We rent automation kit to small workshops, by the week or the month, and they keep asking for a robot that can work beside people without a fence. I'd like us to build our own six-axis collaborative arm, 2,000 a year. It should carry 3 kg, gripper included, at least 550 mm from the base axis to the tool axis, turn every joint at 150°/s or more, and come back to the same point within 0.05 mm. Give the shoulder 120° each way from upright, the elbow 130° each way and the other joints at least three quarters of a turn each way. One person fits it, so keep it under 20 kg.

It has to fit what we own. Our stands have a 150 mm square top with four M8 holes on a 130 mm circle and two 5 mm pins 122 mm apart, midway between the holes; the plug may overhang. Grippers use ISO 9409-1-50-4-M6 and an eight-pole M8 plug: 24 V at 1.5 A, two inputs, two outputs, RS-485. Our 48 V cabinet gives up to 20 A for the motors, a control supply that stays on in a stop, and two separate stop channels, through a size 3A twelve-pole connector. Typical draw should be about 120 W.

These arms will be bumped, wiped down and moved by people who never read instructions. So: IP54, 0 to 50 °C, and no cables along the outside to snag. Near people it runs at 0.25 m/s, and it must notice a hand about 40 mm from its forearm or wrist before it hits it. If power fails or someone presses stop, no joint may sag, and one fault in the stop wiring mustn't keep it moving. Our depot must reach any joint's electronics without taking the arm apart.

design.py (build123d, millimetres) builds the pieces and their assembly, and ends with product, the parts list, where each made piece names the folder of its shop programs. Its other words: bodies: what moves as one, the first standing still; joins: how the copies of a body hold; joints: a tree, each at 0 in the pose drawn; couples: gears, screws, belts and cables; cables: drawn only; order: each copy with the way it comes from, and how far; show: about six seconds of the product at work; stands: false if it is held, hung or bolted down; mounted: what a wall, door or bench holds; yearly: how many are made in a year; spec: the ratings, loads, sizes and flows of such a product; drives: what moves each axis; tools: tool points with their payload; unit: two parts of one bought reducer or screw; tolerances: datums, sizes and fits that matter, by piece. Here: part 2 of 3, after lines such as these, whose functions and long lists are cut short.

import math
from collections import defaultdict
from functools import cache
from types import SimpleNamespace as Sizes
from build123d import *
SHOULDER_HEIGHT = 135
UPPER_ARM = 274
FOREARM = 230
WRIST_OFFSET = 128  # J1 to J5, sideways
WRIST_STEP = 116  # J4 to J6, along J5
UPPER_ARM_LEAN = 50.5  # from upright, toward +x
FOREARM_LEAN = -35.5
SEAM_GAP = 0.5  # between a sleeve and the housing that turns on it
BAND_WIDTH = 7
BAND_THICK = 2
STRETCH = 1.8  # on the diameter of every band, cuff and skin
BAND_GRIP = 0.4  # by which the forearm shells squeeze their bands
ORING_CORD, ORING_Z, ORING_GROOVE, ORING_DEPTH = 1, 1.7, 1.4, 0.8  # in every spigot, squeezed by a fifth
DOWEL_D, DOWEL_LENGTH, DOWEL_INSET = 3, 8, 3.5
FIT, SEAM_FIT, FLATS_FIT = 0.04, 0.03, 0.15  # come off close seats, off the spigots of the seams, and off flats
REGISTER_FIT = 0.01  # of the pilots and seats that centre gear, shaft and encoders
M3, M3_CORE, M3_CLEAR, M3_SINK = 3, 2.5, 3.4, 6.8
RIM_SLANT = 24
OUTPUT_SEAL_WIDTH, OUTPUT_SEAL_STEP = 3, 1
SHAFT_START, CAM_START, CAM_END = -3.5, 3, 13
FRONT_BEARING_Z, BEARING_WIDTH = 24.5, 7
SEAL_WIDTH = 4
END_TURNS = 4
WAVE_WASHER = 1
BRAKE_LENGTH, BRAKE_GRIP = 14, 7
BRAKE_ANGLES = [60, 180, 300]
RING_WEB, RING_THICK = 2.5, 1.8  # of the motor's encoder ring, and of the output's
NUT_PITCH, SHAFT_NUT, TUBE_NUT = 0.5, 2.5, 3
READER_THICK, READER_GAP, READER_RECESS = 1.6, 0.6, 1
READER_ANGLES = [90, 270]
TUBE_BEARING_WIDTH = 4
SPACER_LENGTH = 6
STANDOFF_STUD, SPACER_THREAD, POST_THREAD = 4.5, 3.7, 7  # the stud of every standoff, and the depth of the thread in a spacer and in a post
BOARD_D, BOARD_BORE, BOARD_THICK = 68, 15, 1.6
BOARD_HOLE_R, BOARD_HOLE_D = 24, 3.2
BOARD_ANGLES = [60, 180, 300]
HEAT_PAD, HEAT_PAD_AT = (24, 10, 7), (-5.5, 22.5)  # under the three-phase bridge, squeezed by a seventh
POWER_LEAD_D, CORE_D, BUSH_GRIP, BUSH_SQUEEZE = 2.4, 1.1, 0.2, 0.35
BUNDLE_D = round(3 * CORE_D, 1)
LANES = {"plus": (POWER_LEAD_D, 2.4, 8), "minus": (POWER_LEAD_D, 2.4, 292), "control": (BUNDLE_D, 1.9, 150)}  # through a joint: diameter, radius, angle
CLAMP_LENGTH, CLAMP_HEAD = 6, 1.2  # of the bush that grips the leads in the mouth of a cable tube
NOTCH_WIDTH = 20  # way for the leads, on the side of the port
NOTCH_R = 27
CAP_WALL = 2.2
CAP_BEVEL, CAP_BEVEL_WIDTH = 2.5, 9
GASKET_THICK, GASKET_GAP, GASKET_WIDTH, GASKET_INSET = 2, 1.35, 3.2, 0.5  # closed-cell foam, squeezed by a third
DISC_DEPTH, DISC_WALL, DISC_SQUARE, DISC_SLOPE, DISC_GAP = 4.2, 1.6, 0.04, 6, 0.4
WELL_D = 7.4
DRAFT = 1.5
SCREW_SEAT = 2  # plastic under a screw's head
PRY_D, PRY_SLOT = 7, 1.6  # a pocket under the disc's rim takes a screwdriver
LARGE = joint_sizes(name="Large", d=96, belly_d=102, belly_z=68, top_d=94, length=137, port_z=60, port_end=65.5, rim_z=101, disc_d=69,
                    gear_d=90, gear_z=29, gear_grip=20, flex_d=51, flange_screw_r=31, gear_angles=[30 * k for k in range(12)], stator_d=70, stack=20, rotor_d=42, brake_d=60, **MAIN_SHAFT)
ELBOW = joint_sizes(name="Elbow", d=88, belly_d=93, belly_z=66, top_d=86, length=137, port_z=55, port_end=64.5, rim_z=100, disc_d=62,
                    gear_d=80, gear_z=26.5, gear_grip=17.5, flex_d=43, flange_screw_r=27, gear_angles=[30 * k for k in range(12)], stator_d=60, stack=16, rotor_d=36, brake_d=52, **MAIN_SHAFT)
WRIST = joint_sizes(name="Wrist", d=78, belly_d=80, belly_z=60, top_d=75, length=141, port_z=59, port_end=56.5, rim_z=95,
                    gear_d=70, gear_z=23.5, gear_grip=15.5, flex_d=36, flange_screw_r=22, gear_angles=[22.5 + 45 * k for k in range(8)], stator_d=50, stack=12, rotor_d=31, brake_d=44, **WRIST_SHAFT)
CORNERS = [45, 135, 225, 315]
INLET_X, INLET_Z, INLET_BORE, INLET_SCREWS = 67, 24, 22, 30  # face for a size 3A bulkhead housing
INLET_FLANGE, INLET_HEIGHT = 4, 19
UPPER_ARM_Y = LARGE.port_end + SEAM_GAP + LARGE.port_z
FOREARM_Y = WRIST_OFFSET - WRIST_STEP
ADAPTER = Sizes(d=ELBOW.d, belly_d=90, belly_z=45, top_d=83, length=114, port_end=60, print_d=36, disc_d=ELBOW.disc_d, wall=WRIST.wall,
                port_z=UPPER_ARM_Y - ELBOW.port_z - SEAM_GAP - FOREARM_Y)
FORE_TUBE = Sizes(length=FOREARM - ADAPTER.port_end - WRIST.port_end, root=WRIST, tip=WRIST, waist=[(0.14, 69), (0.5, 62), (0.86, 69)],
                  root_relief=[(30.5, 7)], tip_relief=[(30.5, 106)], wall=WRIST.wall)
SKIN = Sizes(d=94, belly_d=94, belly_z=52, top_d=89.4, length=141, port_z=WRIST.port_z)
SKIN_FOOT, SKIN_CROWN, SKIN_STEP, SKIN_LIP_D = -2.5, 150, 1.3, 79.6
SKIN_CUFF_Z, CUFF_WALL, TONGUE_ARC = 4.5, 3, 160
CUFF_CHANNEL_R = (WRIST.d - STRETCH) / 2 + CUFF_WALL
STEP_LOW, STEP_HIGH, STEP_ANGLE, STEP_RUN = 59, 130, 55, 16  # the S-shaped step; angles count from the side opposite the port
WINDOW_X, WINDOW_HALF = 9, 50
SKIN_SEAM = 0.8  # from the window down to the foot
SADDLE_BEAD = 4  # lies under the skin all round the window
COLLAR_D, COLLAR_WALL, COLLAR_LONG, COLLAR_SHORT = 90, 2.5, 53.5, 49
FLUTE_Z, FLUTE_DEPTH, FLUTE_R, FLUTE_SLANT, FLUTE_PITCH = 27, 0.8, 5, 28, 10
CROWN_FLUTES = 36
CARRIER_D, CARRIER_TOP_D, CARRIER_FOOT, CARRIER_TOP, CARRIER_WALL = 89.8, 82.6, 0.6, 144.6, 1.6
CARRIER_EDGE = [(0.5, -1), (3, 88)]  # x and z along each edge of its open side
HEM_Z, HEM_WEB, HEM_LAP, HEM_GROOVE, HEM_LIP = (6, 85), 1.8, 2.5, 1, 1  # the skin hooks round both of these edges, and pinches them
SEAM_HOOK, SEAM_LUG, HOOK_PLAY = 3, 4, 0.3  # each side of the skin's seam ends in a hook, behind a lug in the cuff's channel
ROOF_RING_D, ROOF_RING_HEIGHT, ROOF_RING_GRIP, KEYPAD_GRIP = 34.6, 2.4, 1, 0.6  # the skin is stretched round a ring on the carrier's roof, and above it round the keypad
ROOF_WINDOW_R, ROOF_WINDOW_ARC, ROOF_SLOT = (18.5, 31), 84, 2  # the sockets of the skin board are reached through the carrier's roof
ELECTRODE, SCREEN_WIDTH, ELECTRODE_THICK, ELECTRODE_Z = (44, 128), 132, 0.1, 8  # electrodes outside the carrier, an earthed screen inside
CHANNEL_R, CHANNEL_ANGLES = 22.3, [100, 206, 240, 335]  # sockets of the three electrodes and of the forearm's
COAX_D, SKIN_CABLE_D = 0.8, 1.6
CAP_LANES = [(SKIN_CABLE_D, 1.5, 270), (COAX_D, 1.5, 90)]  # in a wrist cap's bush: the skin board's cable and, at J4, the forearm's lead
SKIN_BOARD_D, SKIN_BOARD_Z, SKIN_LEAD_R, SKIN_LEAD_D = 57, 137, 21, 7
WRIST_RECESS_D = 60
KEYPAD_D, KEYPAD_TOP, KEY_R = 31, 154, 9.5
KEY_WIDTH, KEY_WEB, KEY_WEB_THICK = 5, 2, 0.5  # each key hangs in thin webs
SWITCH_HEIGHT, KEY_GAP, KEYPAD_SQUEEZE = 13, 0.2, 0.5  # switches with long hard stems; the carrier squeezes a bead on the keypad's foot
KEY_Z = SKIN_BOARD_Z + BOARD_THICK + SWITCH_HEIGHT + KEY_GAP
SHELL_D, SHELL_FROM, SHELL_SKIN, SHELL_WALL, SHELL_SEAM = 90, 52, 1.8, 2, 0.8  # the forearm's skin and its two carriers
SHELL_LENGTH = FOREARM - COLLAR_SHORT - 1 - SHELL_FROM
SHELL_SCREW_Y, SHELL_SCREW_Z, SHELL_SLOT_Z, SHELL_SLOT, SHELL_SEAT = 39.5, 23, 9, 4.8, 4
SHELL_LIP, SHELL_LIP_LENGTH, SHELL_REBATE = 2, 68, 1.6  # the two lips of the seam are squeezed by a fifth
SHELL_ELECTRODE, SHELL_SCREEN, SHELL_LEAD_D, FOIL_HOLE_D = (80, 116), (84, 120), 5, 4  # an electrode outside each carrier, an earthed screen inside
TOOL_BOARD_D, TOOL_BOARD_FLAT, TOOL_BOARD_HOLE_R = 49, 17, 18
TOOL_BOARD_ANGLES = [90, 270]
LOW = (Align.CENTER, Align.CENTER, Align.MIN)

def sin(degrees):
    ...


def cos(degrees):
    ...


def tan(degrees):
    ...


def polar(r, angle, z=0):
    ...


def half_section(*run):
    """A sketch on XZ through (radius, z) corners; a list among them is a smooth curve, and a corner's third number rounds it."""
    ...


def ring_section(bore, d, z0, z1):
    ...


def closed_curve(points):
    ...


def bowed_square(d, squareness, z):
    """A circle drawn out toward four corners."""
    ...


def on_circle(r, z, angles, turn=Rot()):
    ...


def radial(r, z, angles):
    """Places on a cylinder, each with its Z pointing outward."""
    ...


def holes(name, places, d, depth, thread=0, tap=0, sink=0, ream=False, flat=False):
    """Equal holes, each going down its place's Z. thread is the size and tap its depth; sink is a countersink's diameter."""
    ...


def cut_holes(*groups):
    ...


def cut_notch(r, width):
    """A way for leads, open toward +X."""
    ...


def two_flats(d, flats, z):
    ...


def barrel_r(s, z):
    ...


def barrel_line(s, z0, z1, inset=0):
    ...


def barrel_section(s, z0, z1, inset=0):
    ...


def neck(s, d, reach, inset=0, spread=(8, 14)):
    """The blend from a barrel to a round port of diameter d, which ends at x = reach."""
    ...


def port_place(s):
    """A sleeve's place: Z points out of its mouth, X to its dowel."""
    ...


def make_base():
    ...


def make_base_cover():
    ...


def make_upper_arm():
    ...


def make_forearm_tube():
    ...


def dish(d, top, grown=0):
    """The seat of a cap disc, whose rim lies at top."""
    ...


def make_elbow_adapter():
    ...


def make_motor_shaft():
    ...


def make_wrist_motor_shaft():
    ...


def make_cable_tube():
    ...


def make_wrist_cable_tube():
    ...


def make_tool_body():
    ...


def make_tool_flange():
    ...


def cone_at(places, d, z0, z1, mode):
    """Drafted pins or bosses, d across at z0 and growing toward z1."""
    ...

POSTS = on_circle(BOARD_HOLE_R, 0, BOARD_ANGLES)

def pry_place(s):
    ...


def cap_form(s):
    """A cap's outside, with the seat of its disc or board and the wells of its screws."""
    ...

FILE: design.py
def cap_room(s):
    with BuildPart() as room:
        line = barrel_line(s, s.belly_z, s.length - CAP_WALL - (0 if s is WRIST else CAP_BEVEL), CAP_WALL)
        if s is WRIST:
            revolve(half_section((0, s.belly_z), line, (WRIST_RECESS_D / 2 + CAP_WALL, s.length - CAP_WALL), (WRIST_RECESS_D / 2 + CAP_WALL - 0.3, s.cap_seat_z), (0, s.cap_seat_z)))
        else:
            revolve(half_section((0, s.belly_z), line, (line[-1][0] - CAP_BEVEL_WIDTH + 3, s.length - CAP_WALL), (0, s.length - CAP_WALL)))
            add(dish(s.disc_d, s.length, CAP_WALL - 0.2), mode=Mode.SUBTRACT)
            cone_at(POSTS, WELL_D + 3.2, s.cap_seat_z, s.length, Mode.SUBTRACT)
            cone_at(pry_place(s), PRY_D + 3.2, s.length - DISC_DEPTH - 1.4, s.length, Mode.SUBTRACT)
    return room.part


def cap(s):
    with BuildPart() as piece:
        add(cap_form(s))
        add(cap_room(s), mode=Mode.SUBTRACT)
    return piece.part


def disc_hollow(s):
    with BuildPart() as hollow:
        steps = [(s.disc_d - 3.4, 0), (s.disc_d - 6.5, -0.9), (s.disc_d - 2 * DISC_SLOPE + 2, DISC_WALL - DISC_DEPTH + 0.6), (s.disc_d - 2 * DISC_SLOPE - 5, DISC_WALL - DISC_DEPTH)]
        loft([bowed_square(d, DISC_SQUARE, z) for d, z in steps], ruled=True)
    return hollow.part


def disc_form(s):
    with BuildPart() as form:
        add(dish(s.disc_d, 0, -DISC_GAP))
        split(bisect_by=Plane.XY, keep=Keep.BOTTOM)
    return form.part


def cap_disc(s):
    with BuildPart() as piece:
        add(disc_form(s))
        add(disc_hollow(s), mode=Mode.SUBTRACT)
    return piece.part


def rim_outline(s, inset, count=36):
    """Where the slanted rim cuts the barrel, in the rim's plane."""
    points = []
    for a in (360 * k / count for k in range(count)):
        r = s.belly_d / 2
        for _ in range(5):
            r = barrel_r(s, s.rim_z + r * cos(a) * tan(RIM_SLANT)) - inset
        points.append(Vector(r * cos(a) / cos(RIM_SLANT), r * sin(a)))
    return points


def gasket(s):
    with BuildPart() as piece:
        extrude(Face(closed_curve(rim_outline(s, GASKET_INSET)), [closed_curve(rim_outline(s, GASKET_INSET + GASKET_WIDTH))]), GASKET_THICK, dir=(0, 0, 1))
    return piece.part


def band(s):
    r, bore = s.d / 2, (s.d - STRETCH) / 2 - BAND_THICK
    with BuildPart() as piece:
        revolve(half_section((bore, 0), (r - 0.3, 0), (r + 0.1, 0.4), (r + 0.1, BAND_WIDTH - 0.4), (r - 0.3, BAND_WIDTH), (bore, BAND_WIDTH)))
    return piece.part


def make_large_cap():
    return cap(LARGE)


def make_elbow_cap():
    return cap(ELBOW)


def make_wrist_cap():
    return cap(WRIST)


def make_large_gasket():
    return gasket(LARGE)


def make_elbow_gasket():
    return gasket(ELBOW)


def make_wrist_gasket():
    return gasket(WRIST)


def make_large_band():
    return band(LARGE)


def make_elbow_band():
    return band(ELBOW)


def make_wrist_band():
    return band(WRIST)


def make_large_cap_disc():
    return cap_disc(LARGE)


def make_elbow_cap_disc():
    return cap_disc(ELBOW)


# ================================================================ skin of the wrist, in the housing's coordinates
def carrier_r(z, inset=0):
    return (CARRIER_D + (CARRIER_TOP_D - CARRIER_D) * z / CARRIER_TOP) / 2 - inset


def carrier_section(z0, inset=0, top=CARRIER_TOP):
    return half_section((0, z0), (carrier_r(z0, inset), z0), (carrier_r(top - 2, inset), top - 2), (carrier_r(top, inset) - 2 + inset / 2, top), (0, top))


def roof_ring(shrunk=0):
    """Stands round the keypad's hole, so that nothing runs in between skin and roof."""
    r, top = (ROOF_RING_D - shrunk) / 2, CARRIER_TOP + ROOF_RING_HEIGHT
    with BuildPart() as ring:
        revolve(half_section((0, CARRIER_TOP), (r, CARRIER_TOP), (r - ROOF_RING_HEIGHT * tan(DRAFT), top), (0, top)))
    return ring.part


def carrier_form():
    with BuildPart() as form:
        revolve(carrier_section(CARRIER_FOOT))
        add(roof_ring())
        cone_at(POSTS, WELL_D - 0.8, SKIN_BOARD_Z + BOARD_THICK + SCREW_SEAT, CARRIER_TOP + 1, Mode.SUBTRACT)
        cone_at(POSTS, M3_CLEAR, SKIN_BOARD_Z + BOARD_THICK, CARRIER_TOP, Mode.SUBTRACT)
        cone_at([Location()], KEYPAD_D + 0.4, CARRIER_TOP - CARRIER_WALL, CARRIER_TOP + ROOF_RING_HEIGHT + 1, Mode.SUBTRACT)
        # a window between each two screws, and a slot for each electrode's lead
        with BuildSketch(Plane.XY.offset(CARRIER_TOP - CARRIER_WALL)):
            middle, width = sum(ROOF_WINDOW_R) / 2, ROOF_WINDOW_R[1] - ROOF_WINDOW_R[0]
            arc = ROOF_WINDOW_ARC - math.degrees(width / middle)
            for a in BOARD_ANGLES:
                SlotArc(Edge.make_circle(middle, start_angle=a + 60 - arc / 2, end_angle=a + 60 + arc / 2), width)
        extrude(amount=CARRIER_WALL + 1, mode=Mode.SUBTRACT)
        with BuildSketch(Plane.XY.offset(ELECTRODE_Z + ELECTRODE[1] + 1)):
            with Locations(*[Rot(0, 0, a) * Pos(CARRIER_TOP_D / 2, 0) for a in CHANNEL_ANGLES[:3]]):
                Rectangle(5, ROOF_SLOT)
        extrude(amount=CARRIER_TOP - ELECTRODE_Z - ELECTRODE[1], taper=-DRAFT, mode=Mode.SUBTRACT)
    return form.part


def carrier_mouth():
    """The side of the carrier that is open for the neck and the saddle's bead."""
    with BuildPart() as mouth:
        with BuildSketch(Plane.XZ):
            Polygon(CARRIER_EDGE[0], (60, -1), (60, 118), (17, 106), (8, 99), CARRIER_EDGE[1], align=None)
        extrude(amount=60, both=True)
    return mouth.part


def carrier_room():
    with BuildPart() as room:
        revolve(carrier_section(-1, CARRIER_WALL, CARRIER_TOP - CARRIER_WALL))
        cone_at(POSTS, WELL_D + 2.2, SKIN_BOARD_Z + BOARD_THICK, CARRIER_TOP, Mode.SUBTRACT)
    return room.part


def make_skin_carrier():
    with BuildPart() as piece:
        add(carrier_form())
        add([carrier_room(), carrier_mouth()], mode=Mode.SUBTRACT)
    return piece.part


def cut_flutes(r, z, angles, depth=FLUTE_DEPTH):
    """Slanting, lens-shaped grooves in a cylinder of radius r."""
    with Locations(*[Rot(0, 0, a) * Pos(r + FLUTE_R - depth, 0, z) * Rot(-FLUTE_SLANT, 0, 0) for a in angles]):
        Cylinder(FLUTE_R, 44, mode=Mode.SUBTRACT)


def step_z(angle):
    from_back = abs(angle % 360 - 180)
    return STEP_LOW + (STEP_HIGH - STEP_LOW) * (1 + math.tanh((from_back - STEP_ANGLE) / STEP_RUN)) / 2


def skin_form(keypad):
    r, edge, crown_r = SKIN.d / 2, SKIN.top_d / 2 - SKIN_STEP, KEYPAD_D / 2 + 1
    crown_edge = (edge - 5, SKIN_CROWN - 3)
    with BuildPart() as form:
        # the full shell, from the cuff up to the S-shaped step
        revolve(half_section((0, SKIN_CUFF_Z), (r - 0.5, SKIN_CUFF_Z), (r, SKIN_CUFF_Z + 0.7), barrel_line(SKIN, SKIN.belly_z, SKIN.length), (0, SKIN.length)))
        cut_flutes(r, FLUTE_Z, range(80, 281, FLUTE_PITCH))
        angles = [7.5 * k for k in range(48)]
        rings = [[polar(r + 4, a, SKIN_FOOT - 1) for a in angles]]
        for out, turn, rise in ((1, -2, -2.5), (-2.3, 2.6, 3.5)):
            spots = [(a, step_z(a + (turn if a > 180 else -turn)) + rise) for a in angles]
            rings.append([polar(barrel_r(SKIN, z) + out, a, z) for a, z in spots])
        rings.append([polar(20, a, SKIN.length - 2) for a in angles])
        add(Solid.make_loft([closed_curve(ring) for ring in rings], ruled=True), mode=Mode.INTERSECT)
        # the slimmer head, and its crown
        revolve(half_section((0, SKIN.belly_z), barrel_line(SKIN, SKIN.belly_z, SKIN.length, SKIN_STEP), [(edge, SKIN.length), (edge - 1.5, SKIN.length + 4), crown_edge],
                             (crown_edge[0] - 0.5, crown_edge[1] - 0.4), (crown_edge[0] - 1, crown_edge[1] + 0.1), (crown_r, SKIN_CROWN), (0, SKIN_CROWN)))
        slope = math.degrees(math.atan2(SKIN_CROWN - crown_edge[1] - 0.1, crown_edge[0] - 1 - crown_r))
        with Locations(*[Rot(0, 0, 360 * (k + 0.5) / CROWN_FLUTES) * Pos(crown_r, 0, SKIN_CROWN + 0.5) * Rot(0, 90 + slope, 0) * Pos(0, 0, 2) for k in range(CROWN_FLUTES)]):
            Cone(0.7, 1.3, 17.5, rotation=(0, 0, 180), align=LOW, mode=Mode.SUBTRACT)
        # where the carrier is open, a tongue stands in the cuff's channel
        revolve(ring_section(0, CARRIER_D + 1.2, CARRIER_FOOT, SKIN_CUFF_Z).rotate(Axis.Z, -TONGUE_ARC / 2), revolution_arc=TONGUE_ARC)
        if keypad:
            with Locations((0, 0, CARRIER_TOP)):
                Cylinder((KEYPAD_D - KEYPAD_GRIP) / 2, 10, align=LOW, mode=Mode.SUBTRACT)
    return form.part


def along_carrier_edge(behind, before):
    """A slab across the joint, from so far behind the carrier's edges to so far before them."""
    (x0, z0), (x1, z1) = CARRIER_EDGE
    low, high = ((x0 + (x1 - x0) * (z - z0) / (z1 - z0), z) for z in HEM_Z)
    with BuildPart() as slab:
        with BuildSketch(Plane.XZ):
            Polygon((low[0] - behind, low[1]), (low[0] + before, low[1]), (high[0] + before, high[1]), (high[0] - behind, high[1]), align=None)
        extrude(amount=60, both=True)
    return slab.part


def skin_room():
    """The hollow, less the hems and hooks that keep the skin taut where the window parts it."""
    groove = STRETCH / 2 + HEM_GROOVE
    with BuildPart() as room:
        revolve(carrier_section(0, STRETCH / 2))
        add(roof_ring(ROOF_RING_GRIP))
        with BuildPart(mode=Mode.SUBTRACT):  # the web of each hem
            add(along_carrier_edge(0, HEM_WEB))
            revolve(carrier_section(0, groove + HEM_LIP), mode=Mode.SUBTRACT)
        with BuildPart(mode=Mode.SUBTRACT):  # and its lip
            revolve(carrier_section(0, groove))
            add(along_carrier_edge(HEM_LAP, 0), mode=Mode.INTERSECT)
            revolve(carrier_section(0, groove + HEM_LIP), mode=Mode.SUBTRACT)
        with Locations((CUFF_CHANNEL_R + HOOK_PLAY + 5, 0, CARRIER_FOOT)):
            Box(10, SKIN_SEAM + 2 * SEAM_HOOK, SKIN_CUFF_Z - CARRIER_FOOT, align=LOW, mode=Mode.SUBTRACT)
    return room.part


def skin_seam(x):
    """The seam under the neck, from x outward."""
    with BuildPart() as seam:
        with Locations((x + 15, 0, SKIN_FOOT - 1)):
            Box(30, SKIN_SEAM, 18.5, align=LOW)
    return seam.part


def make_skin_cuff():
    """Closes the foot of the skin. It is stretched round the housing, carrier and skin stand in its channel, and its lip runs clear of the next link."""
    r, lip, bore = SKIN.d / 2, SKIN_LIP_D / 2, (WRIST.d - STRETCH) / 2
    with BuildPart() as piece:
        revolve(half_section((lip, SKIN_FOOT), (r - 0.8, SKIN_FOOT), (r, SKIN_FOOT + 0.8), (r, SKIN_CUFF_Z - 0.7), (r - 0.5, SKIN_CUFF_Z),
                             (CARRIER_D / 2 + 0.5, SKIN_CUFF_Z), (CARRIER_D / 2 + 0.5, 0), (CUFF_CHANNEL_R, 0), (CUFF_CHANNEL_R, SKIN_CUFF_Z - 1), (bore, SKIN_CUFF_Z - 1),
                             (bore, 0), (lip, 0)))
        # two lugs take the hooks of the skin's seam
        with BuildSketch():
            with Locations(*[(CUFF_CHANNEL_R + 2, way * (SKIN_SEAM / 2 + SEAM_HOOK + SEAM_LUG / 2)) for way in (1, -1)]):
                Rectangle(7, SEAM_LUG)
            Circle((CARRIER_D - STRETCH) / 2 - HOOK_PLAY, mode=Mode.INTERSECT)
        extrude(amount=SKIN_CUFF_Z - 1)
        add(skin_seam(r - 0.6), mode=Mode.SUBTRACT)
    return piece.part


def window(shrunk=0):
    """The opening of the skin that the saddle fills."""
    x, half = WINDOW_X + shrunk, WINDOW_HALF - shrunk
    with BuildPart() as prism:
        with BuildSketch(Plane.XZ) as side:
            with Locations((0, SKIN.port_z)):
                Polygon((x, 11 - half), (x + 38, -half), (70, -half - 2), (70, half + 2), (x + 38, half), (x, half - 11), align=None)
            fillet(side.vertices().group_by(Axis.X)[0], 17)
        extrude(amount=60, both=True)
    return prism.part


def wrist_skin(keypad):
    """It is pulled down over the carrier, its hems along the carrier's edges: the seam opens round the neck, and is hooked shut in the cuff."""
    with BuildPart() as piece:
        add(skin_form(keypad))
        add([skin_room(), window(), skin_seam(WRIST.d / 2)], mode=Mode.SUBTRACT)
    return piece.part


def make_wrist_skin():
    return wrist_skin(False)


def make_keypad_skin():
    return wrist_skin(True)


def saddle_form(reach):
    with BuildPart() as form:
        revolve(barrel_section(SKIN, 0, SKIN.length, 0.4))
        add(neck(SKIN, COLLAR_D, reach, 0.4, spread=(3, 12)))
        add(window(0.3), mode=Mode.INTERSECT)
        add(skin_seam(SKIN.d / 2 - 2), mode=Mode.SUBTRACT)
        with BuildPart():  # the bead
            revolve(carrier_section(0))
            add(window(-SADDLE_BEAD), mode=Mode.INTERSECT)
    return form.part


def saddle_room(reach):
    """It lies on the housing all over, and its lip is stretched round the neck."""
    with BuildPart() as room:
        revolve(barrel_section(WRIST, 0, WRIST.length, -0.1))
        add(neck(WRIST, WRIST.d + 0.2, reach - COLLAR_WALL, -0.1))
        with Locations(Pos(0, 0, SKIN.port_z) * Rot(0, 90, 0)):
            Cylinder((WRIST.d - STRETCH) / 2, 70, align=LOW)
    return room.part


def saddle(reach):
    with BuildPart() as piece:
        add(saddle_form(reach))
        add(saddle_room(reach), mode=Mode.SUBTRACT)
    return piece.part


def make_wrist_saddle():
    return saddle(COLLAR_LONG)


def make_forearm_saddle():
    return saddle(COLLAR_SHORT)


KEY_SPOTS = [Vector(), *(polar(KEY_R, a) for a in (0, 90, 180, 270))]


def keypad_form():
    r, foot, floor, web = KEYPAD_D / 2, SKIN_BOARD_Z + BOARD_THICK, CARRIER_TOP - CARRIER_WALL, KEY_Z + KEY_WEB_THICK
    inner, outer = KEY_R - KEY_WIDTH / 2, KEY_R + KEY_WIDTH / 2
    with BuildPart() as form:
        revolve(half_section((0, foot), (r + 2, foot), (r + 2, floor + KEYPAD_SQUEEZE), (r + 1.2, floor + KEYPAD_SQUEEZE), (r + 0.8, floor - 1.5), (r, floor - 1.5),
                             (r, KEYPAD_TOP - 2), (r - 1, KEYPAD_TOP - 0.9), (outer + KEY_WEB, KEYPAD_TOP - 0.9), (outer + KEY_WEB, web), (outer, web), (outer, KEYPAD_TOP - 0.6),
                             (inner, KEYPAD_TOP - 0.2), (inner, web), (inner - KEY_WEB, web), (inner - KEY_WEB, KEYPAD_TOP), (0, KEYPAD_TOP)))
        # a forked tab lies against one boss of the carrier
        with BuildSketch(Plane.XY.offset(foot)):
            with Locations((-r - 2.5, 0)):
                Rectangle(7, 11)
            with Locations((-BOARD_HOLE_R, 0)):
                Circle(WELL_D / 2 + 1.3, mode=Mode.SUBTRACT)
        extrude(amount=3)
        with Locations(*[Rot(0, 0, a) * Pos(KEY_R, 0, web) for a in CORNERS]):
            Box(KEY_WIDTH + KEY_WEB, KEY_WEB, 2, align=LOW, mode=Mode.SUBTRACT)
    return form.part


def keypad_room():
    """Hollow up to the keys, each of which lies over the stem of its switch."""
    with BuildPart() as room:
        revolve(ring_section(0, KEYPAD_D - 3.4, SKIN_BOARD_Z, KEY_Z))
    return room.part


def make_keypad():
    with BuildPart() as piece:
        add(keypad_form())
        add(keypad_room(), mode=Mode.SUBTRACT)
    return piece.part


# ================================================================ skin of the forearm, along Z, with its seam toward +Y; a carrier lies on +X
SHELL_SCREWS = [SHELL_SCREW_Z, SHELL_LENGTH - SHELL_SCREW_Z]


def drafted_half(d, inset=0):
    """Half a cylinder whose ends lean in by the draft."""
    lean = d * tan(0.7)
    with BuildPart() as half:
        Cylinder(d / 2, SHELL_LENGTH, rotation=(0, 0, 180), align=LOW)
        with BuildSketch(Plane.XZ):
            Polygon((0, inset), (d, inset + lean), (d, SHELL_LENGTH - inset - lean), (0, SHELL_LENGTH - inset), align=None)
        extrude(amount=d, both=True, mode=Mode.INTERSECT)
    return half.part


def cut_screw_slots(heights):
    for z in heights:
        with BuildSketch(Plane.YZ.offset(SHELL_SEAT)) as slot:
            with Locations((SHELL_SCREW_Y + 5, z)):
                SlotOverall(10 + SHELL_SLOT, SHELL_SLOT)
        extrude(slot.sketch, 30, taper=-1, mode=Mode.SUBTRACT)


def shell_pins(y):
    return [Pos(0, y, z) * Rot(0, 90, 0) for z in SHELL_SCREWS]


def forearm_carrier_form():
    with BuildPart() as form:
        add(drafted_half(SHELL_D - 2 * SHELL_SKIN))
        cut_screw_slots(SHELL_SCREWS)
        cone_at([Pos(0, 0, SHELL_LENGTH / 2) * Rot(0, 90, 0)], FOIL_HOLE_D, SHELL_D / 2 - SHELL_SKIN - SHELL_WALL - 0.5, SHELL_D / 2, Mode.SUBTRACT)  # for the electrode's lead
    return form.part

def forearm_carrier_room():
    """Its end walls grip the bands of the forearm; one edge has seats for screws and the other their bosses."""
    with BuildPart() as room:
        add(drafted_half(SHELL_D - 2 * SHELL_SKIN - 2 * SHELL_WALL, SHELL_WALL))
        with Locations((0, 0, -1)):
            Cylinder((WRIST.d - BAND_GRIP) / 2, SHELL_LENGTH + 2, rotation=(0, 0, 180), align=LOW)
        # a rebate in each edge takes a lip of the skin
        with BuildSketch(Plane.YZ):
            with Locations((0, SHELL_LENGTH / 2)):
                Rectangle(SHELL_D, SHELL_LIP_LENGTH + 2)
        extrude(amount=SHELL_REBATE, taper=5)
        with BuildSketch(Plane.YZ):
            with Locations(*[(SHELL_SCREW_Y + 5, z) for z in SHELL_SCREWS]):
                SlotOverall(10 + SHELL_SLOT + 2.6, SHELL_SLOT + 2.6)
            with Locations(*[(-SHELL_SCREW_Y - 5, z) for z in SHELL_SCREWS]):
                SlotOverall(14.4, 4.4)
        extrude(amount=30, taper=-0.7, mode=Mode.SUBTRACT)
        cone_at(shell_pins(SHELL_SCREW_Y), 2.4, SHELL_SEAT, -1, Mode.ADD)
        cone_at(shell_pins(-SHELL_SCREW_Y), 1.5, 7, -1, Mode.ADD)
    return room.part


def make_forearm_carrier():
    with BuildPart() as piece:
        add(forearm_carrier_form())
        add(forearm_carrier_room(), mode=Mode.SUBTRACT)
    return piece.part


def forearm_skin_form():
    r = SHELL_D / 2
    with BuildPart() as form:
        revolve(half_section((0, 0), (r - 0.8, 0), (r, 0.8), (r, SHELL_LENGTH - 0.8), (r - 0.8, SHELL_LENGTH), (0, SHELL_LENGTH)))
        cut_flutes(r, SHELL_SCREWS[0], range(110, 251, FLUTE_PITCH), 0.7)
        for z in SHELL_SCREWS:
            cut_flutes(r, z, range(-70, 51, FLUTE_PITCH), 0.7)
        cut_screw_slots([*SHELL_SCREWS, SHELL_SLOT_Z, SHELL_LENGTH - SHELL_SLOT_Z])
    return form.part


def forearm_skin_room():
    """The hollow, less the two lips that the carriers pinch, and the one seam."""
    with BuildPart() as room:
        Cylinder((SHELL_D - STRETCH) / 2 - SHELL_SKIN, SHELL_LENGTH + 2, rotation=(0, 0, 270), align=LOW)
        with Locations((0, SHELL_D / 2, SHELL_LENGTH / 2 + 1)):
            Box(SHELL_SEAM + 2 * SHELL_LIP, 9, SHELL_LIP_LENGTH, mode=Mode.SUBTRACT)
            Box(SHELL_SEAM, 12, SHELL_LENGTH + 2)
    return room.part.moved(Pos(0, 0, -1))


def make_forearm_skin():
    with BuildPart() as piece:
        add(forearm_skin_form())
        add(forearm_skin_room(), mode=Mode.SUBTRACT)
    return piece.part


# ================================================================ bare boards
def round_board(d, holes_at, bore=0, notch=None, flat=0):
    with BuildPart() as piece:
        Cylinder(d / 2, BOARD_THICK, align=LOW)
        with Locations(*holes_at):
            Hole(BOARD_HOLE_D / 2)
        if bore:
            Hole(bore / 2)
        if notch:
            cut_notch(*notch)
        if flat:
            split(bisect_by=Plane.YZ.offset(-flat), keep=Keep.TOP)
    return piece.part


SKIN_BOARD_NOTCH = (SKIN_LEAD_R - SKIN_LEAD_D / 2, SKIN_LEAD_D)


def make_drive_board():
    return round_board(BOARD_D, POSTS, BOARD_BORE, (NOTCH_R, NOTCH_WIDTH))


def make_skin_board():
    return round_board(SKIN_BOARD_D, POSTS, notch=SKIN_BOARD_NOTCH)


def make_keypad_board():
    return round_board(SKIN_BOARD_D, POSTS, notch=SKIN_BOARD_NOTCH)


def make_tool_board():
    return round_board(TOOL_BOARD_D, on_circle(TOOL_BOARD_HOLE_R, 0, TOOL_BOARD_ANGLES), flat=TOOL_BOARD_FLAT)


# ================================================================ bought parts, to their catalogue sizes
def plain_ring(bore, d, z0, z1):
    with BuildPart() as piece:
        revolve(ring_section(bore, d, z0, z1))
    return piece.part


def ball_ring(track_d, d, width):
    """One ring of a ball bearing, from its track to diameter d; the row of balls is the ridge on the outer ring."""
    r, ridge = track_d / 2, 0.8 if d > track_d else 0.65
    with BuildPart() as piece:
        revolve(half_section((d / 2, 0), (r, 0), (r, width / 2 - 0.65), (r - ridge, width / 2), (r, width / 2 + 0.65), (r, width), (d / 2, width)))
    return piece.part


def cut_hex_socket(flats, top, depth):
    with BuildSketch(Plane.XY.offset(top)) as socket:
        RegularPolygon(flats / 2, 6, major_radius=False)
    extrude(socket.sketch, -depth, mode=Mode.SUBTRACT)


def cap_screw(length):
    with BuildPart() as piece:  # ISO 4762 M3
        revolve(half_section((0, -length), (1.15, -length), (1.5, 0.35 - length), (1.5, 0), (2.75, 0), (2.75, 2.7), (2.5, 3), (0, 3)))
        cut_hex_socket(2.5, 3, 1.65)
    return piece.part


def countersunk_screw(length):
    with BuildPart() as piece:  # ISO 10642 M3
        revolve(half_section((0, -length), (1.2, -length), (1.5, 0.3 - length), (1.5, -1.86), (3.36, 0), (0, 0)))
        cut_hex_socket(2, 0, 1.3)
    return piece.part


def tapping_screw():
    with BuildPart() as piece:  # 2.2 x 9.5
        revolve(half_section((0, -9.5), (0.2, -9.5), (1.1, -7.74), (1.1, 0), (2.1, 0), (2.1, 1.06), (1.4, 1.83), (0, 1.83)))
        cut_hex_socket(1.5, 1.83, 1)
    return piece.part


def dowel():
    with BuildPart() as piece:  # ISO 2338
        Cylinder(DOWEL_D / 2, DOWEL_LENGTH, align=LOW)
        chamfer(piece.edges().filter_by(GeomType.CIRCLE), 0.3)
    return piece.part


def standoff(length, depth):
    with BuildPart() as piece:
        with BuildSketch():
            RegularPolygon(2.75, 6, major_radius=False, rotation=30)
        extrude(amount=length)
        with Locations((0, 0, -STANDOFF_STUD)):
            Cylinder(M3 / 2, STANDOFF_STUD, align=LOW)
        with Locations((0, 0, length)):
            Hole(M3 / 2, depth)
    return piece.part


def race_z(s):
    """From and to of the crossed roller bearing's outer ring."""
    return s.gear_z - s.gear_grip, s.gear_z - 3


def cut_gear_screw_holes(s):
    cut_holes(holes("GEAR SCREWS", on_circle(s.gear_screw_r, s.gear_z, s.gear_angles), M3_CLEAR, s.gear_z))


def outer_race(s):
    (z0, z1), r, rim = race_z(s), s.race_d / 2 + 0.1, (s.gear_d - REGISTER_FIT) / 2
    with BuildPart() as piece:
        revolve(half_section((r, z0), (rim, z0), (rim, z1), (r, z1), (r, (z0 + z1) / 2 + 1), (r + 1, (z0 + z1) / 2), (r, (z0 + z1) / 2 - 1)))
        cut_gear_screw_holes(s)
    return piece.part


def inner_race(s):
    (z0, z1), r = race_z(s), s.race_d / 2
    with BuildPart() as piece:
        revolve(half_section((s.flex_d / 2 + 1.5, z0 - 0.5), (r, z0 - 0.5), (r, (z0 + z1) / 2 - 0.9), (r + 0.9, (z0 + z1) / 2), (r, (z0 + z1) / 2 + 0.9),
                             (r, z1 - 0.8), (s.flex_d / 2 + 1.5, z1 - 0.8)))
    return piece.part


def flexspline(s):
    z, r, flange, rim = race_z(s)[1], s.flex_d / 2, s.stator_d / 2 - 1, (s.gear_d - REGISTER_FIT) / 2
    with BuildPart() as piece:
        revolve(half_section((r - 0.6, 0.8), (r, 0.8), (r, z + 1.2), (flange, z + 1.2), (flange, z), (rim, z), (rim, s.gear_z), (flange, s.gear_z), (flange, z + 1.8), (r - 0.6, z + 1.8)))
        cut_gear_screw_holes(s)
    return piece.part


def circular_spline(s):
    top = race_z(s)[0] - 0.5
    with BuildPart() as piece:
        revolve(ring_section(s.flex_d + 0.2, s.spline_d - REGISTER_FIT, 0, top))
        cut_holes(holes("OUTPUT THREADS", on_circle(s.flange_screw_r, top, s.flange_angles), M3, top + 1))
    return piece.part


def cut_shaft_hole(s):
    extrude(two_flats(s.shaft_end_d, s.shaft_flats, -1), s.length, mode=Mode.SUBTRACT)


def wave_generator(s):
    r, hub, recess = s.flex_d / 2 - 0.7, s.shaft_end_d / 2 + 3, s.nose_d / 2 + 4.5
    with BuildPart() as piece:
        revolve(half_section((0, CAM_START), (recess, CAM_START), (recess, 1), (r, 1), (r, 7.5), (r - 1.2, 7.5), (r - 1.2, 6.5), (r - 3.6, 6.5), (r - 3.6, 7.5), (hub, 7.5),
                             (hub, CAM_END), (0, CAM_END)))
        cut_shaft_hole(s)
    return piece.part


def circlip(s):
    r = s.circlip_groove_d / 2
    with BuildPart() as piece:  # DIN 471
        with BuildSketch():
            with Locations((0, -0.4)):
                Circle(r + 2.2)
            with Locations((-2.2, r + 1.7), (2.2, r + 1.7)):
                Circle(1.7)
                Circle(0.85, mode=Mode.SUBTRACT)
            Circle(r, mode=Mode.SUBTRACT)
            with Locations((0, r)):
                Rectangle(1.4, 8, mode=Mode.SUBTRACT)
        extrude(amount=s.circlip)
    return piece.part


def round_nut(thread_d, d, face_d, thick):
    """Slotted for a socket spanner; it bears on a raised face."""
    with BuildPart() as piece:
        revolve(half_section((thread_d / 2, 0), (face_d / 2, 0), (face_d / 2, 0.3), (d / 2, 0.6), (d / 2, thick), (thread_d / 2, thick)))
        with PolarLocations(d / 2, 4):
            Box(2, 3, thick, align=LOW, mode=Mode.SUBTRACT)
    return piece.part


def stator(s):
    inner, outer = s.rotor_d / 2 + 0.5, s.stator_d / 2
    with BuildPart() as piece:
        revolve(ring_section(2 * inner, s.stator_d - FIT, s.stack_z, s.stack_z + s.stack))
        with BuildSketch(Plane.XY.offset(s.stack_z - END_TURNS)):
            with PolarLocations((inner + outer) / 2 - 0.8, 12):
                RectangleRounded(outer - inner - 3.8, inner * 0.48, 2)
        extrude(amount=s.stack + 2 * END_TURNS)
    return piece.part


def rotor(s):
    with BuildPart() as piece:
        revolve(ring_section(s.rotor_bore, s.rotor_d, s.stack_z, s.stack_z + s.stack))
        with Locations((0, 0, s.stack_z)):
            with PolarLocations(s.rotor_d / 2, 10):
                Box(4, 1, s.stack, align=LOW, mode=Mode.SUBTRACT)
    return piece.part


def brake(s):
    r, bore, z = s.brake_d / 2, s.shaft_end_d / 2 + 2.5, s.brake_z
    with BuildPart() as piece:
        revolve(half_section((bore, z), (r, z), (r, z + BRAKE_LENGTH), (bore, z + BRAKE_LENGTH), (bore, z + 11.5), (r - 6.8, z + 11.5), (r - 6.8, z + 8.5), (bore, z + 8.5)))
        mouths = on_circle(s.brake_screw_r, z + BRAKE_LENGTH, BRAKE_ANGLES)
        cut_holes(holes("SCREWS", mouths, M3_CLEAR, BRAKE_LENGTH + 1), holes("HEADS", mouths, 6, BRAKE_LENGTH - BRAKE_GRIP, flat=True))
    return piece.part


def brake_disc(s):
    r, hub, z = s.brake_d / 2 - 7.2, s.shaft_end_d / 2 + 2, s.brake_z
    with BuildPart() as piece:
        revolve(half_section((0, z + 3), (hub, z + 3), (hub, z + 8.6), (r, z + 8.6), (r, z + 11.4), (hub, z + 11.4), (hub, z + 13.5), (0, z + 13.5)))
        cut_shaft_hole(s)
    return piece.part


def motor_encoder_ring(s):
    r, bore, web = s.ring_d / 2, s.nose_d / 2, s.ring_z + RING_WEB
    with BuildPart() as piece:
        revolve(half_section((bore, s.ring_z), (r, s.ring_z), (r, s.ring_top_z), (r - 5, s.ring_top_z), (r - 5, web), (bore, web)))
    return piece.part


def output_encoder_ring(s):
    """Its hub reaches up to the inner ring of the tube's bearing."""
    r, bore = s.ring_d / 2 - 6, s.tube_seat / 2
    with BuildPart() as piece:
        revolve(half_section((bore, s.output_ring_z), (r, s.output_ring_z), (r, s.ring_top_z), (bore + 1, s.ring_top_z), (bore + 1, s.tube_bearing_z), (bore, s.tube_bearing_z)))
    return piece.part


def encoder_reader(s):
    with BuildPart() as piece:
        revolve(ring_section(s.tube_bearing_d - 2, s.reader_d - FIT, s.encoder_plate_z - READER_THICK, s.encoder_plate_z))
        split(bisect_by=Plane.YZ.offset(s.ring_d / 2 + 3), keep=Keep.BOTTOM)
        cut_holes(holes("SCREWS", on_circle(s.reader_screw_r, s.encoder_plate_z, READER_ANGLES), M3_CLEAR, 3))
    return piece.part


def heat_pad():
    with BuildPart() as piece:
        Box(*HEAT_PAD, align=LOW)
    return piece.part


def lip_seal(shaft, d, width):
    with BuildPart() as piece:
        lip, heel, rim = shaft / 2 - 0.3, shaft / 2 + 0.9, d / 2 + 0.1
        revolve(half_section((lip, 0.3), (heel, 0), (rim, 0), (rim, width), (heel, width), (heel, 1.4), (lip, 0.9)))
    return piece.part


def oring(bore):
    with BuildPart() as piece:
        Torus((bore + ORING_CORD) / 2, ORING_CORD / 2)
    return piece.part


def gripping_bush(hole, wall, bores, lip=1):
    """A split rubber bush that buttons into a wall; each bore (diameter, radius, angle) is narrower than its lead."""
    waist, rim, top = hole / 2 + BUSH_SQUEEZE, hole / 2 + 0.8, wall + lip
    with BuildPart() as piece:
        revolve(half_section((0, -1), (rim, -1), (rim, 0), (waist, 0), (waist, wall), (rim, wall), (rim, top), (0, top)))
        for d, r, angle in bores:
            with Locations(polar(r, angle)):
                Hole((d - BUSH_GRIP) / 2)
    return piece.part


def cable_clamp(bore):
    """A split rubber bush that is pushed into a tube's mouth up to its head, and so closes on the leads."""
    r = bore / 2
    with BuildPart() as piece:
        revolve(half_section((0, -CLAMP_HEAD), (r + 1.4, -CLAMP_HEAD), (r + 1.4, 0), (r + BUSH_SQUEEZE, 0), (r + BUSH_SQUEEZE, CLAMP_LENGTH - 1), (r - 0.3, CLAMP_LENGTH), (0, CLAMP_LENGTH)))
        for d, lane_r, angle in LANES.values():
            with Locations(polar(lane_r, angle)):
                Hole((d - BUSH_GRIP) / 2)
    return piece.part


def lead_grommet():
    """A split rubber plug, pushed into the forearm's wall up to its head."""
    r, wall = SHELL_LEAD_D / 2, FORE_TUBE.wall
    with BuildPart() as piece:
        revolve(half_section((0, -wall - 1), (r - 0.3, -wall - 1), (r + BUSH_SQUEEZE, -wall), (r + BUSH_SQUEEZE, 0), (r + 1.2, 0), (r + 1.2, 1), (0, 1)))
        Hole((COAX_D - BUSH_GRIP) / 2)
    return piece.part


def grommet(bore):
    r = bore / 2
    with BuildPart() as piece:
        revolve(half_section((r - 0.6, -4), (r + 0.15, -4), (r + 0.15, 0), (r + 1.4, 0), (r + 1.4, 1.2), (r, 1.2), (r - 0.6, 0.4)))
    return piece.part


def foil_pad(r_at, z0, width, length, hole):
    """A strip of foil whose outer radius at z is r_at(z); it may have a hole in its middle."""
    angle, z1 = math.degrees(width / r_at(z0)), z0 + length
    with BuildPart() as piece:
        section = half_section((r_at(z0) - ELECTRODE_THICK, z0), (r_at(z0), z0), (r_at(z1), z1), (r_at(z1) - ELECTRODE_THICK, z1))
        revolve(section.rotate(Axis.Z, -angle / 2), revolution_arc=angle)
        if hole:
            with Locations(*radial(r_at(z0), z0 + length / 2, [0])):
                Cylinder(hole / 2, 2, mode=Mode.SUBTRACT)
    return piece.part


def inlet_housing():
    """Size 3A bulkhead housing with its insert; X is up."""
    with BuildPart() as piece:
        with BuildSketch():
            RectangleRounded(INLET_SCREWS + 8, 27, 9)
        extrude(amount=INLET_FLANGE)
        with BuildSketch():
            RectangleRounded(23.5, 26, 3)
        extrude(amount=INLET_HEIGHT)
        with BuildSketch(Plane.XY.offset(INLET_HEIGHT)):
            RectangleRounded(20.5, 21, 2)
        extrude(amount=-9, mode=Mode.SUBTRACT)
        with Locations((0, 0, INLET_HEIGHT - 9)):
            with GridLocations(5, 5, 3, 4):
                Cylinder(0.8, 7, align=LOW)
        with Locations(Pos(-2, 0, 11) * Rot(90, 0, 0)):
            Cylinder(2, 31)
        cut_holes(holes("SCREWS", [Pos(way * INLET_SCREWS / 2, 0, INLET_FLANGE) for way in (1, -1)], M3_CLEAR, INLET_FLANGE + 1))
    return piece.part


def inlet_lever():
    with BuildPart() as piece:
        with BuildSketch(Plane.XZ):
            Polygon((-6, 9), (-3, 7), (4, 9), (10, 15), (13.5, 14), (13.5, 29), (17, 31), (20, 35), (19, 38), (15, 36), (11, 31), (-6, 31), (-9, 29), (-4, 27),
                    (4, 26), (5, 21), (2, 16), (-5, 14), align=None)
            with Locations((-2, 11)):
                Circle(2, mode=Mode.SUBTRACT)
        extrude(amount=14.5, both=True)
        with BuildSketch(Plane.XZ):
            Polygon((-10, 0), (12.2, 0), (12.2, 27.5), (9.5, 27.5), (9.5, 40), (-10, 40), align=None)
        extrude(amount=13.1, both=True, mode=Mode.SUBTRACT)
        with Locations((17, 0, 0)):
            Box(10, 6.6, 40, align=LOW, mode=Mode.SUBTRACT)
    return piece.part


def inlet_cover():
    """The inlet's dust cover on its cord."""
    with BuildPart() as piece:
        with BuildSketch(Plane.XY.offset(-4)):
            with Locations((44, 0)):
                RectangleRounded(27, 27, 4)
        extrude(amount=10)
        with BuildSketch(Plane.XY.offset(6)):
            with Locations((44, 0)):
                RectangleRounded(23, 23, 2.5)
        extrude(amount=-8, mode=Mode.SUBTRACT)
        with Locations((50, 0, -8)):
            Cylinder(2.5, 4, align=LOW)
        cord = Edge.make_spline([(19, 0, 2), (26, 0, 0), (33, 0, -5.5), (41, 0, -7), (49, 0, -6.3)], tangents=[(1, 0, 0), (1, 0, 0)])
        with BuildSketch(Plane(cord @ 0, z_dir=cord % 0)):
            Circle(0.8)
        sweep(path=cord)
    return piece.part


def tool_socket():
    with BuildPart() as piece:  # M8 x 1, under its screw cap
        revolve(half_section((0, -12), (3, -12), (3, -8), (4, -8), (4, 0), (4.5, 0), (4.5, 4), (6, 4), (6, 9), (4.5, 11.5), (0, 12)))
        with BuildSketch():
            RegularPolygon(5.5, 6, major_radius=False)
        extrude(amount=3)
    return piece.part


# ================================================================ where everything stands
X, Y, Z = Vector(1, 0, 0), Vector(0, 1, 0), Vector(0, 0, 1)
UP_ARM = Vector(sin(UPPER_ARM_LEAN), 0, cos(UPPER_ARM_LEAN))
UP_FOREARM = Vector(sin(FOREARM_LEAN), 0, cos(FOREARM_LEAN))
SHOULDER = Z * SHOULDER_HEIGHT
ELBOW_AT = SHOULDER + UP_ARM * UPPER_ARM
WRIST_AT = ELBOW_AT + UP_FOREARM * FOREARM


def frame(origin, x, z):
    return Location(Plane(origin, x_dir=x, z_dir=z))


def by_port(s, crossing, x, z):
    """The place of a barrel along z whose port looks along x, from the point where the two axes cross."""
    return frame(crossing - z * s.port_z, x, z)


def axis_of(place, way=1):
    return [round(v * way, 6) for v in Plane(place).z_dir]


def point(place, *xyz):
    return [round(v, 3) for v in (place * Pos(*xyz)).position]


J1 = by_port(LARGE, SHOULDER, -Y, Z)
J2 = by_port(LARGE, SHOULDER - Y * UPPER_ARM_Y, UP_ARM, -Y)
J3 = by_port(ELBOW, ELBOW_AT - Y * UPPER_ARM_Y, -UP_ARM, -Y)
ADAPTER_PLACE = by_port(ADAPTER, ELBOW_AT - Y * FOREARM_Y, UP_FOREARM, Y)
J4 = by_port(WRIST, WRIST_AT - Y * FOREARM_Y, -UP_FOREARM, Y)
J5 = by_port(WRIST, WRIST_AT - Y * WRIST_OFFSET, Y, X)
J6 = by_port(WRIST, WRIST_AT - Y * WRIST_OFFSET - X * WRIST_STEP, X, Z)
TOOL = J6 * Pos(0, 0, -SEAM_GAP)
UPPER_PLACE = J2 * port_place(LARGE)
FORE_PLACE = ADAPTER_PLACE * port_place(ADAPTER)
SHELL_PLACES = [frame(ELBOW_AT - Y * FOREARM_Y + UP_FOREARM * (SHELL_FROM + SHELL_LENGTH), Y.cross(UP_FOREARM) * way, -UP_FOREARM) for way in (1, -1)]

PIECES, SHAPES, PLACES = {}, {}, defaultdict(list)
BODIES, JOINS, CABLES = defaultdict(list), [], []


def made(name, shape, material, finish):
    PIECES[name] = {"folder": name.lower().replace(" ", "_"), "material": material, "finish": finish}
    SHAPES[name] = shape


def bought(name, shape, sold_as, **more):
    PIECES[name] = {"bought": sold_as, **more}
    SHAPES[name] = shape


def put(name, body, *places):
    """Sets copies of a piece on a body, and gives their names."""
    names = [f"{name}-{len(PLACES[name]) + k + 1}" for k in range(len(places))]
    PLACES[name] += places
    BODIES[body] += names
    return names


def join(ones, other, how):
    JOINS.extend([one, other[0], how] for one in ones)


def step(copies, place, way=1, travel=30):
    """These copies come in along the Z of that place."""
    return {"put": copies, "from": axis_of(place, way), "travel": travel}


def stretched(copies):
    """Rubber that is stretched, rolled or buttoned into its place. Bands, cuffs and saddles are slipped on loose before their seam is closed."""
    return {"put": copies, "in_place": "opened"}


def group(name, steps, place, way=1, travel=30):
    return [{"group": name, "steps": steps}, step(["@" + name], place, way, travel)]


def thread(male, start, end, d=M3, pitch=0.5):
    return {"male": male, "d": d, "pitch": pitch, "from": list(start), "to": list(end)}


# ---------------------------------------------------------------- list of pieces
CAST, BAR, STEEL = "aluminium A356", "aluminium 6061-T6", "bearing steel 100Cr6"
LOCKED = ", thread lock"  # every screw but those that pass through ABS or PC
GREY, WHITE, SKIN_WHITE = "#a9abae paint", "#f0f1f2 plastic", "#f4f4f5 plastic"
made("Base", make_base, CAST, GREY)
made("Base cover", make_base_cover, "aluminium 5052-H32", "aluminium")
made("Upper arm", make_upper_arm, CAST, GREY)
made("Elbow adapter", make_elbow_adapter, CAST, "#eceded paint")
made("Forearm tube", make_forearm_tube, CAST, "#eceded paint")
made("Tool body", make_tool_body, BAR, "aluminium")
made("Tool flange", make_tool_flange, BAR, "aluminium")
made("Motor shaft", make_motor_shaft, "alloy steel 42CrMo4", "blackened steel")
made("Wrist motor shaft", make_wrist_motor_shaft, "alloy steel 42CrMo4", "blackened steel")
made("Cable tube", make_cable_tube, BAR, "aluminium")
made("Wrist cable tube", make_wrist_cable_tube, BAR, "aluminium")
made("Large cap disc", make_large_cap_disc, "ABS", "#dcdddf plastic")
made("Elbow cap disc", make_elbow_cap_disc, "ABS", "#dcdddf plastic")
made("Skin carrier", make_skin_carrier, "ABS", WHITE)
made("Forearm carrier", make_forearm_carrier, "PC", "#55575a plastic")
made("Wrist skin", make_wrist_skin, "silicone", SKIN_WHITE)
made("Skin cuff", make_skin_cuff, "silicone", SKIN_WHITE)
made("Keypad skin", make_keypad_skin, "silicone", SKIN_WHITE)
made("Wrist saddle", make_wrist_saddle, "silicone", SKIN_WHITE)
made("Forearm saddle", make_forearm_saddle, "silicone", SKIN_WHITE)
made("Forearm skin", make_forearm_skin, "silicone", SKIN_WHITE)
made("Keypad", make_keypad, "silicone", "#2b2c2e plastic")
for board, shape in (("Drive board", make_drive_board), ("Skin board", make_skin_board), ("Keypad board", make_keypad_board), ("Tool board", make_tool_board)):
    made(board, shape, "FR4", "green plastic")
for size in (LARGE, ELBOW, WRIST):
    for kind, material, finish in (("housing", CAST, "#eceded paint" if size is WRIST else GREY), ("output flange", BAR, "aluminium"), ("front plate", BAR, "aluminium"),
                                   ("rear plate", BAR, "aluminium"), ("encoder plate", BAR, "aluminium"), ("cap", "ABS", WHITE),
                                   ("gasket", "foam", "#e6e7e8 plastic"), ("band", "silicone", "#0b3fc4 plastic")):
        made(f"{size.name} {kind}", globals()[f"make_{size.name} {kind}".lower().replace(" ", "_")], material, finish)

# Gear size, motor torque in N m and its rpm, brake torque in N m; grams of outer ring, inner ring, flexspline, circular spline, cam, stator, rotor and brake
RATINGS = {"Large": (20, 1.0, 3500, 1.2, (230, 280, 85, 115, 95, 360, 112, 200)),
           "Elbow": (17, 0.5, 4000, 0.8, (185, 215, 65, 85, 55, 215, 50, 145)),
           "Wrist": (14, 0.2, 4000, 0.3, (115, 120, 45, 52, 38, 115, 32, 100))}


def list_lip_seal(name, shaft, d, width, grams):
    bought(name, lambda: lip_seal(shaft, d, width), f"rotary lip seal {shaft} x {d} x {width}", material="rubber NBR", finish="black rubber", grams=grams)


def list_drive_parts(s):
    number, torque, rpm, holding, grams = RATINGS[s.name]
    gear = f"strain wave reducer SHG-{number}-100, hollow, {s.gear_z} long, with sealed crossed roller bearing {s.gear_d} x {s.gear_grip}"
    motor = f"frameless servo motor {s.stator_d} x {s.stack + 2 * END_TURNS}, 48 V {torque} N m {rpm} rpm"
    brake_name = f"spring-applied hollow brake {s.brake_d} x {BRAKE_LENGTH}, 48 V {holding} N m"
    outputs = [thread(False, polar(s.flange_screw_r, a), polar(s.flange_screw_r, a, race_z(s)[0] - 0.5)) for a in s.flange_angles]
    bought(f"{s.name} roller bearing outer ring", lambda: outer_race(s), gear, material=STEEL, grams=grams[0])
    bought(f"{s.name} roller bearing inner ring", lambda: inner_race(s), gear, material=STEEL, grams=grams[1])
    bought(f"{s.name} flexspline", lambda: flexspline(s), gear, material=STEEL, grams=grams[2])
    bought(f"{s.name} circular spline", lambda: circular_spline(s), gear, material=STEEL, grams=grams[3], threads=outputs)
    bought(f"{s.name} wave generator", lambda: wave_generator(s), gear, material=STEEL, grams=grams[4])
    bought(f"{s.name} stator", lambda: stator(s), motor, material="electrical steel M270-35A", finish="copper", grams=grams[5])
    bought(f"{s.name} rotor", lambda: rotor(s), motor, material="steel", finish="nickel", grams=grams[6])
    bought(f"{s.name} brake", lambda: brake(s), brake_name, material="steel", finish="blackened steel", grams=grams[7])
    bought(f"{s.name} brake disc", lambda: brake_disc(s), brake_name, material="steel", finish="dark grey plastic", grams=15)
    list_lip_seal(f"{s.name} output seal", s.spigot, s.output_seal_d, OUTPUT_SEAL_WIDTH, 3)
    for kind, bore in (("seam", s.spigot - 2 * ORING_CORD), ("spline", s.spline_ring), ("flexspline", s.flexspline_ring)):
        bought(f"{s.name} {kind} O-ring", lambda bore=bore: oring(bore), f"ORING {bore}x{ORING_CORD}")


def list_shaft_parts(s, prefix, bearing, inner_d, tube_bearing):
    def name(kind):
        return (prefix + kind).capitalize()

    middle = (s.tube_seat + s.tube_bearing_d) / 2
    bought(name("shaft bearing inner ring"), lambda: ball_ring(inner_d, s.journal, BEARING_WIDTH), bearing)
    bought(name("shaft bearing outer ring"), lambda: ball_ring(inner_d + 0.4, s.bearing_d, BEARING_WIDTH), bearing)
    bought(name("tube bearing inner ring"), lambda: ball_ring(middle - 0.8, s.tube_seat, TUBE_BEARING_WIDTH), tube_bearing, material=STEEL, grams=1.2)
    bought(name("tube bearing outer ring"), lambda: ball_ring(middle - 0.4, s.tube_bearing_d, TUBE_BEARING_WIDTH), tube_bearing, material=STEEL, grams=2.2)
    bought(name("wave washer"), lambda: plain_ring(s.bearing_d - 5, s.bearing_d - 0.5, 0, WAVE_WASHER),
           f"wave spring washer {s.bearing_d - 0.5} x {s.bearing_d - 5}, free height 2.5, fitted {WAVE_WASHER}", material="spring steel", grams=0.8)
    list_lip_seal(name("shaft seal"), s.journal, s.seal_d, SEAL_WIDTH, 2)
    list_lip_seal(name("nose seal"), s.nose_d, s.nose_seal_d, s.nose_seal, 1.3)
    bought(name("circlip"), lambda: circlip(s), f"circlip DIN 471 {s.nose_d} x {s.circlip}", material="spring steel", finish="blackened steel", grams=round(s.nose_d * s.circlip / 19, 1), flexible=True)
    for kind, thread_d, d, face_d, thick in (("shaft nut", s.nose_d, s.nose_d + 6, s.nose_d + 5, SHAFT_NUT), ("tube nut", s.tube_seat, s.tube_seat + 5, s.tube_seat + 2, TUBE_NUT)):
        bought(name(kind), lambda sizes=(thread_d, d, face_d, thick): round_nut(*sizes), f"slotted round nut M{thread_d} x {NUT_PITCH}, {d} x {thick}, with a locking patch", material="steel",
               finish="blackened steel", grams=round((d**2 - thread_d**2) * thick / 180, 1), threads=[thread(False, (0, 0, 0), (0, 0, thick), thread_d, NUT_PITCH)])
    bought(name("motor encoder ring"), lambda: motor_encoder_ring(s), f"magnetic encoder ring {s.ring_d}, 17 bit", material="stainless steel 430", finish="dark grey plastic", grams=round(s.ring_d**2 / 70))
    bought(name("output encoder ring"), lambda: output_encoder_ring(s), f"absolute magnetic encoder ring {s.ring_d - 12}, 20 bit",
           material="stainless steel 430", finish="dark grey plastic", grams=round(s.ring_d**2 / 220))
    bought(name("encoder reader"), lambda: encoder_reader(s), f"two-track encoder read head for rings {s.ring_d} and {s.ring_d - 12}, with a batteryless turn counter, 3.3 V SPI",
           material="FR4", finish="green plastic", grams=8)
    bought(name("grommet"), lambda: grommet(s.tube_bore), f"split rubber bush for a bore of {s.tube_bore}", material="rubber NBR", finish="black rubber", grams=0.3)
    bought(name("cable clamp"), lambda: cable_clamp(s.tube_bore), f"split strain-relief bush for a bore of {s.tube_bore}, two leads of {POWER_LEAD_D} and a bundle of {BUNDLE_D}",
           material="rubber NBR", finish="black rubber", grams=round(s.tube_bore**2 / 150, 1))


for size in (LARGE, ELBOW, WRIST):
    list_drive_parts(size)
list_shaft_parts(LARGE, "", "BEARING 6805", 28.8, "ball bearing 6702, 15 x 21 x 4")
list_shaft_parts(WRIST, "wrist ", "BEARING 6804", 23.8, "ball bearing 6701, 12 x 18 x 4")
for kind, length, depth in (("Board spacer", SPACER_LENGTH, SPACER_THREAD), ("Cap post", LARGE.post, POST_THREAD), ("Wrist cap post", WRIST.post, POST_THREAD)):
    bought(kind, lambda length=length, depth=depth: standoff(length, depth), f"hexagon standoff M3 x {length}, male and female, {STANDOFF_STUD} long and {depth} deep, with a locking patch",
           material="steel", finish="zinc steel", grams=round(0.19 * length + 0.2, 1), threads=[thread(True, (0, 0, 0), (0, 0, -STANDOFF_STUD)), thread(False, (0, 0, length), (0, 0, length - depth))])
for length, lock in ((6, ""), (12, ""), *((length, LOCKED) for length in (5, 6, 8, 12, 25, 30))):
    bought(f"Cap screw M3x{length}{lock}", lambda length=length: cap_screw(length), f"ISO4762 M3x{length}")
bought("Countersunk screw" + LOCKED, lambda: countersunk_screw(10), "ISO10642 M3x10")
bought("Cable bush", lambda: gripping_bush(BOARD_BORE, BOARD_THICK, LANES.values()), f"split strain-relief bush for a bore of {BOARD_BORE}, two leads of {POWER_LEAD_D} and a bundle of {BUNDLE_D}",
       material="rubber NBR", finish="black rubber", grams=0.9)
bought("Heat pad", heat_pad, "thermal gap pad {} x {} x {}, 3 W/mK".format(*HEAT_PAD), material="silicone", finish="#7f8fa6 plastic", grams=5)
bought("Lead grommet", lead_grommet, f"split sealing plug for a bore of {SHELL_LEAD_D}, lead {COAX_D}", material="rubber NBR", finish="black rubber", grams=0.15)
for kind, bores in (("Cap bush", CAP_LANES[:1]), ("Twin cap bush", CAP_LANES)):
    bought(kind, lambda bores=bores: gripping_bush(SKIN_LEAD_D, SCREW_SEAT, bores, 0.3), f"split sealing bush for a bore of {SKIN_LEAD_D}, leads " + " and ".join(str(d) for d, *_ in bores),
           material="rubber NBR", finish="black rubber", grams=0.15)
bought("Shell screw", tapping_screw, "TAPPING 2.2x9.5")
bought("Dowel", dowel, f"ISO2338 {DOWEL_D}x{DOWEL_LENGTH}")
for kind, r_at, z, (width, length) in (("Wrist electrode", lambda z: carrier_r(z, -ELECTRODE_THICK), ELECTRODE_Z, ELECTRODE),
                                       ("Wrist screen", lambda z: carrier_r(z, CARRIER_WALL), ELECTRODE_Z, (SCREEN_WIDTH, ELECTRODE[1])),
                                       ("Forearm electrode", lambda z: SHELL_D / 2 - SHELL_SKIN + ELECTRODE_THICK, (SHELL_LENGTH - SHELL_ELECTRODE[1]) / 2, SHELL_ELECTRODE),
                                       ("Forearm screen", lambda z: SHELL_D / 2 - SHELL_SKIN - SHELL_WALL, (SHELL_LENGTH - SHELL_SCREEN[1]) / 2, SHELL_SCREEN)):
    bought(kind, lambda sizes=(r_at, z, width, length, FOIL_HOLE_D * (kind == "Forearm screen")): foil_pad(*sizes), f"self-adhesive copper foil {width} x {length}", material="copper", grams=round(width * length / 2500))
INLET = "bulkhead connector size 3A, 12 poles, 48 V 20 A on paired contacts, with earth contact, gasket, lever and cover"
bought("Inlet connector", inlet_housing, INLET, material="zinc", finish="#9c9ea1 paint", grams=45)
bought("Inlet lever", inlet_lever, INLET, material="steel", finish="zinc steel", grams=9)
bought("Inlet cover", inlet_cover, INLET, material="PA6", finish="#f4f4f5 plastic", grams=6)
bought("Tool socket", tool_socket, "panel socket M8, 8 poles 24 V 1.5 A, with O-ring and screw cap", material="brass C360", finish="nickel", grams=9,
       threads=[thread(True, (0, 0, 0), (0, 0, -8), 8, 1)])
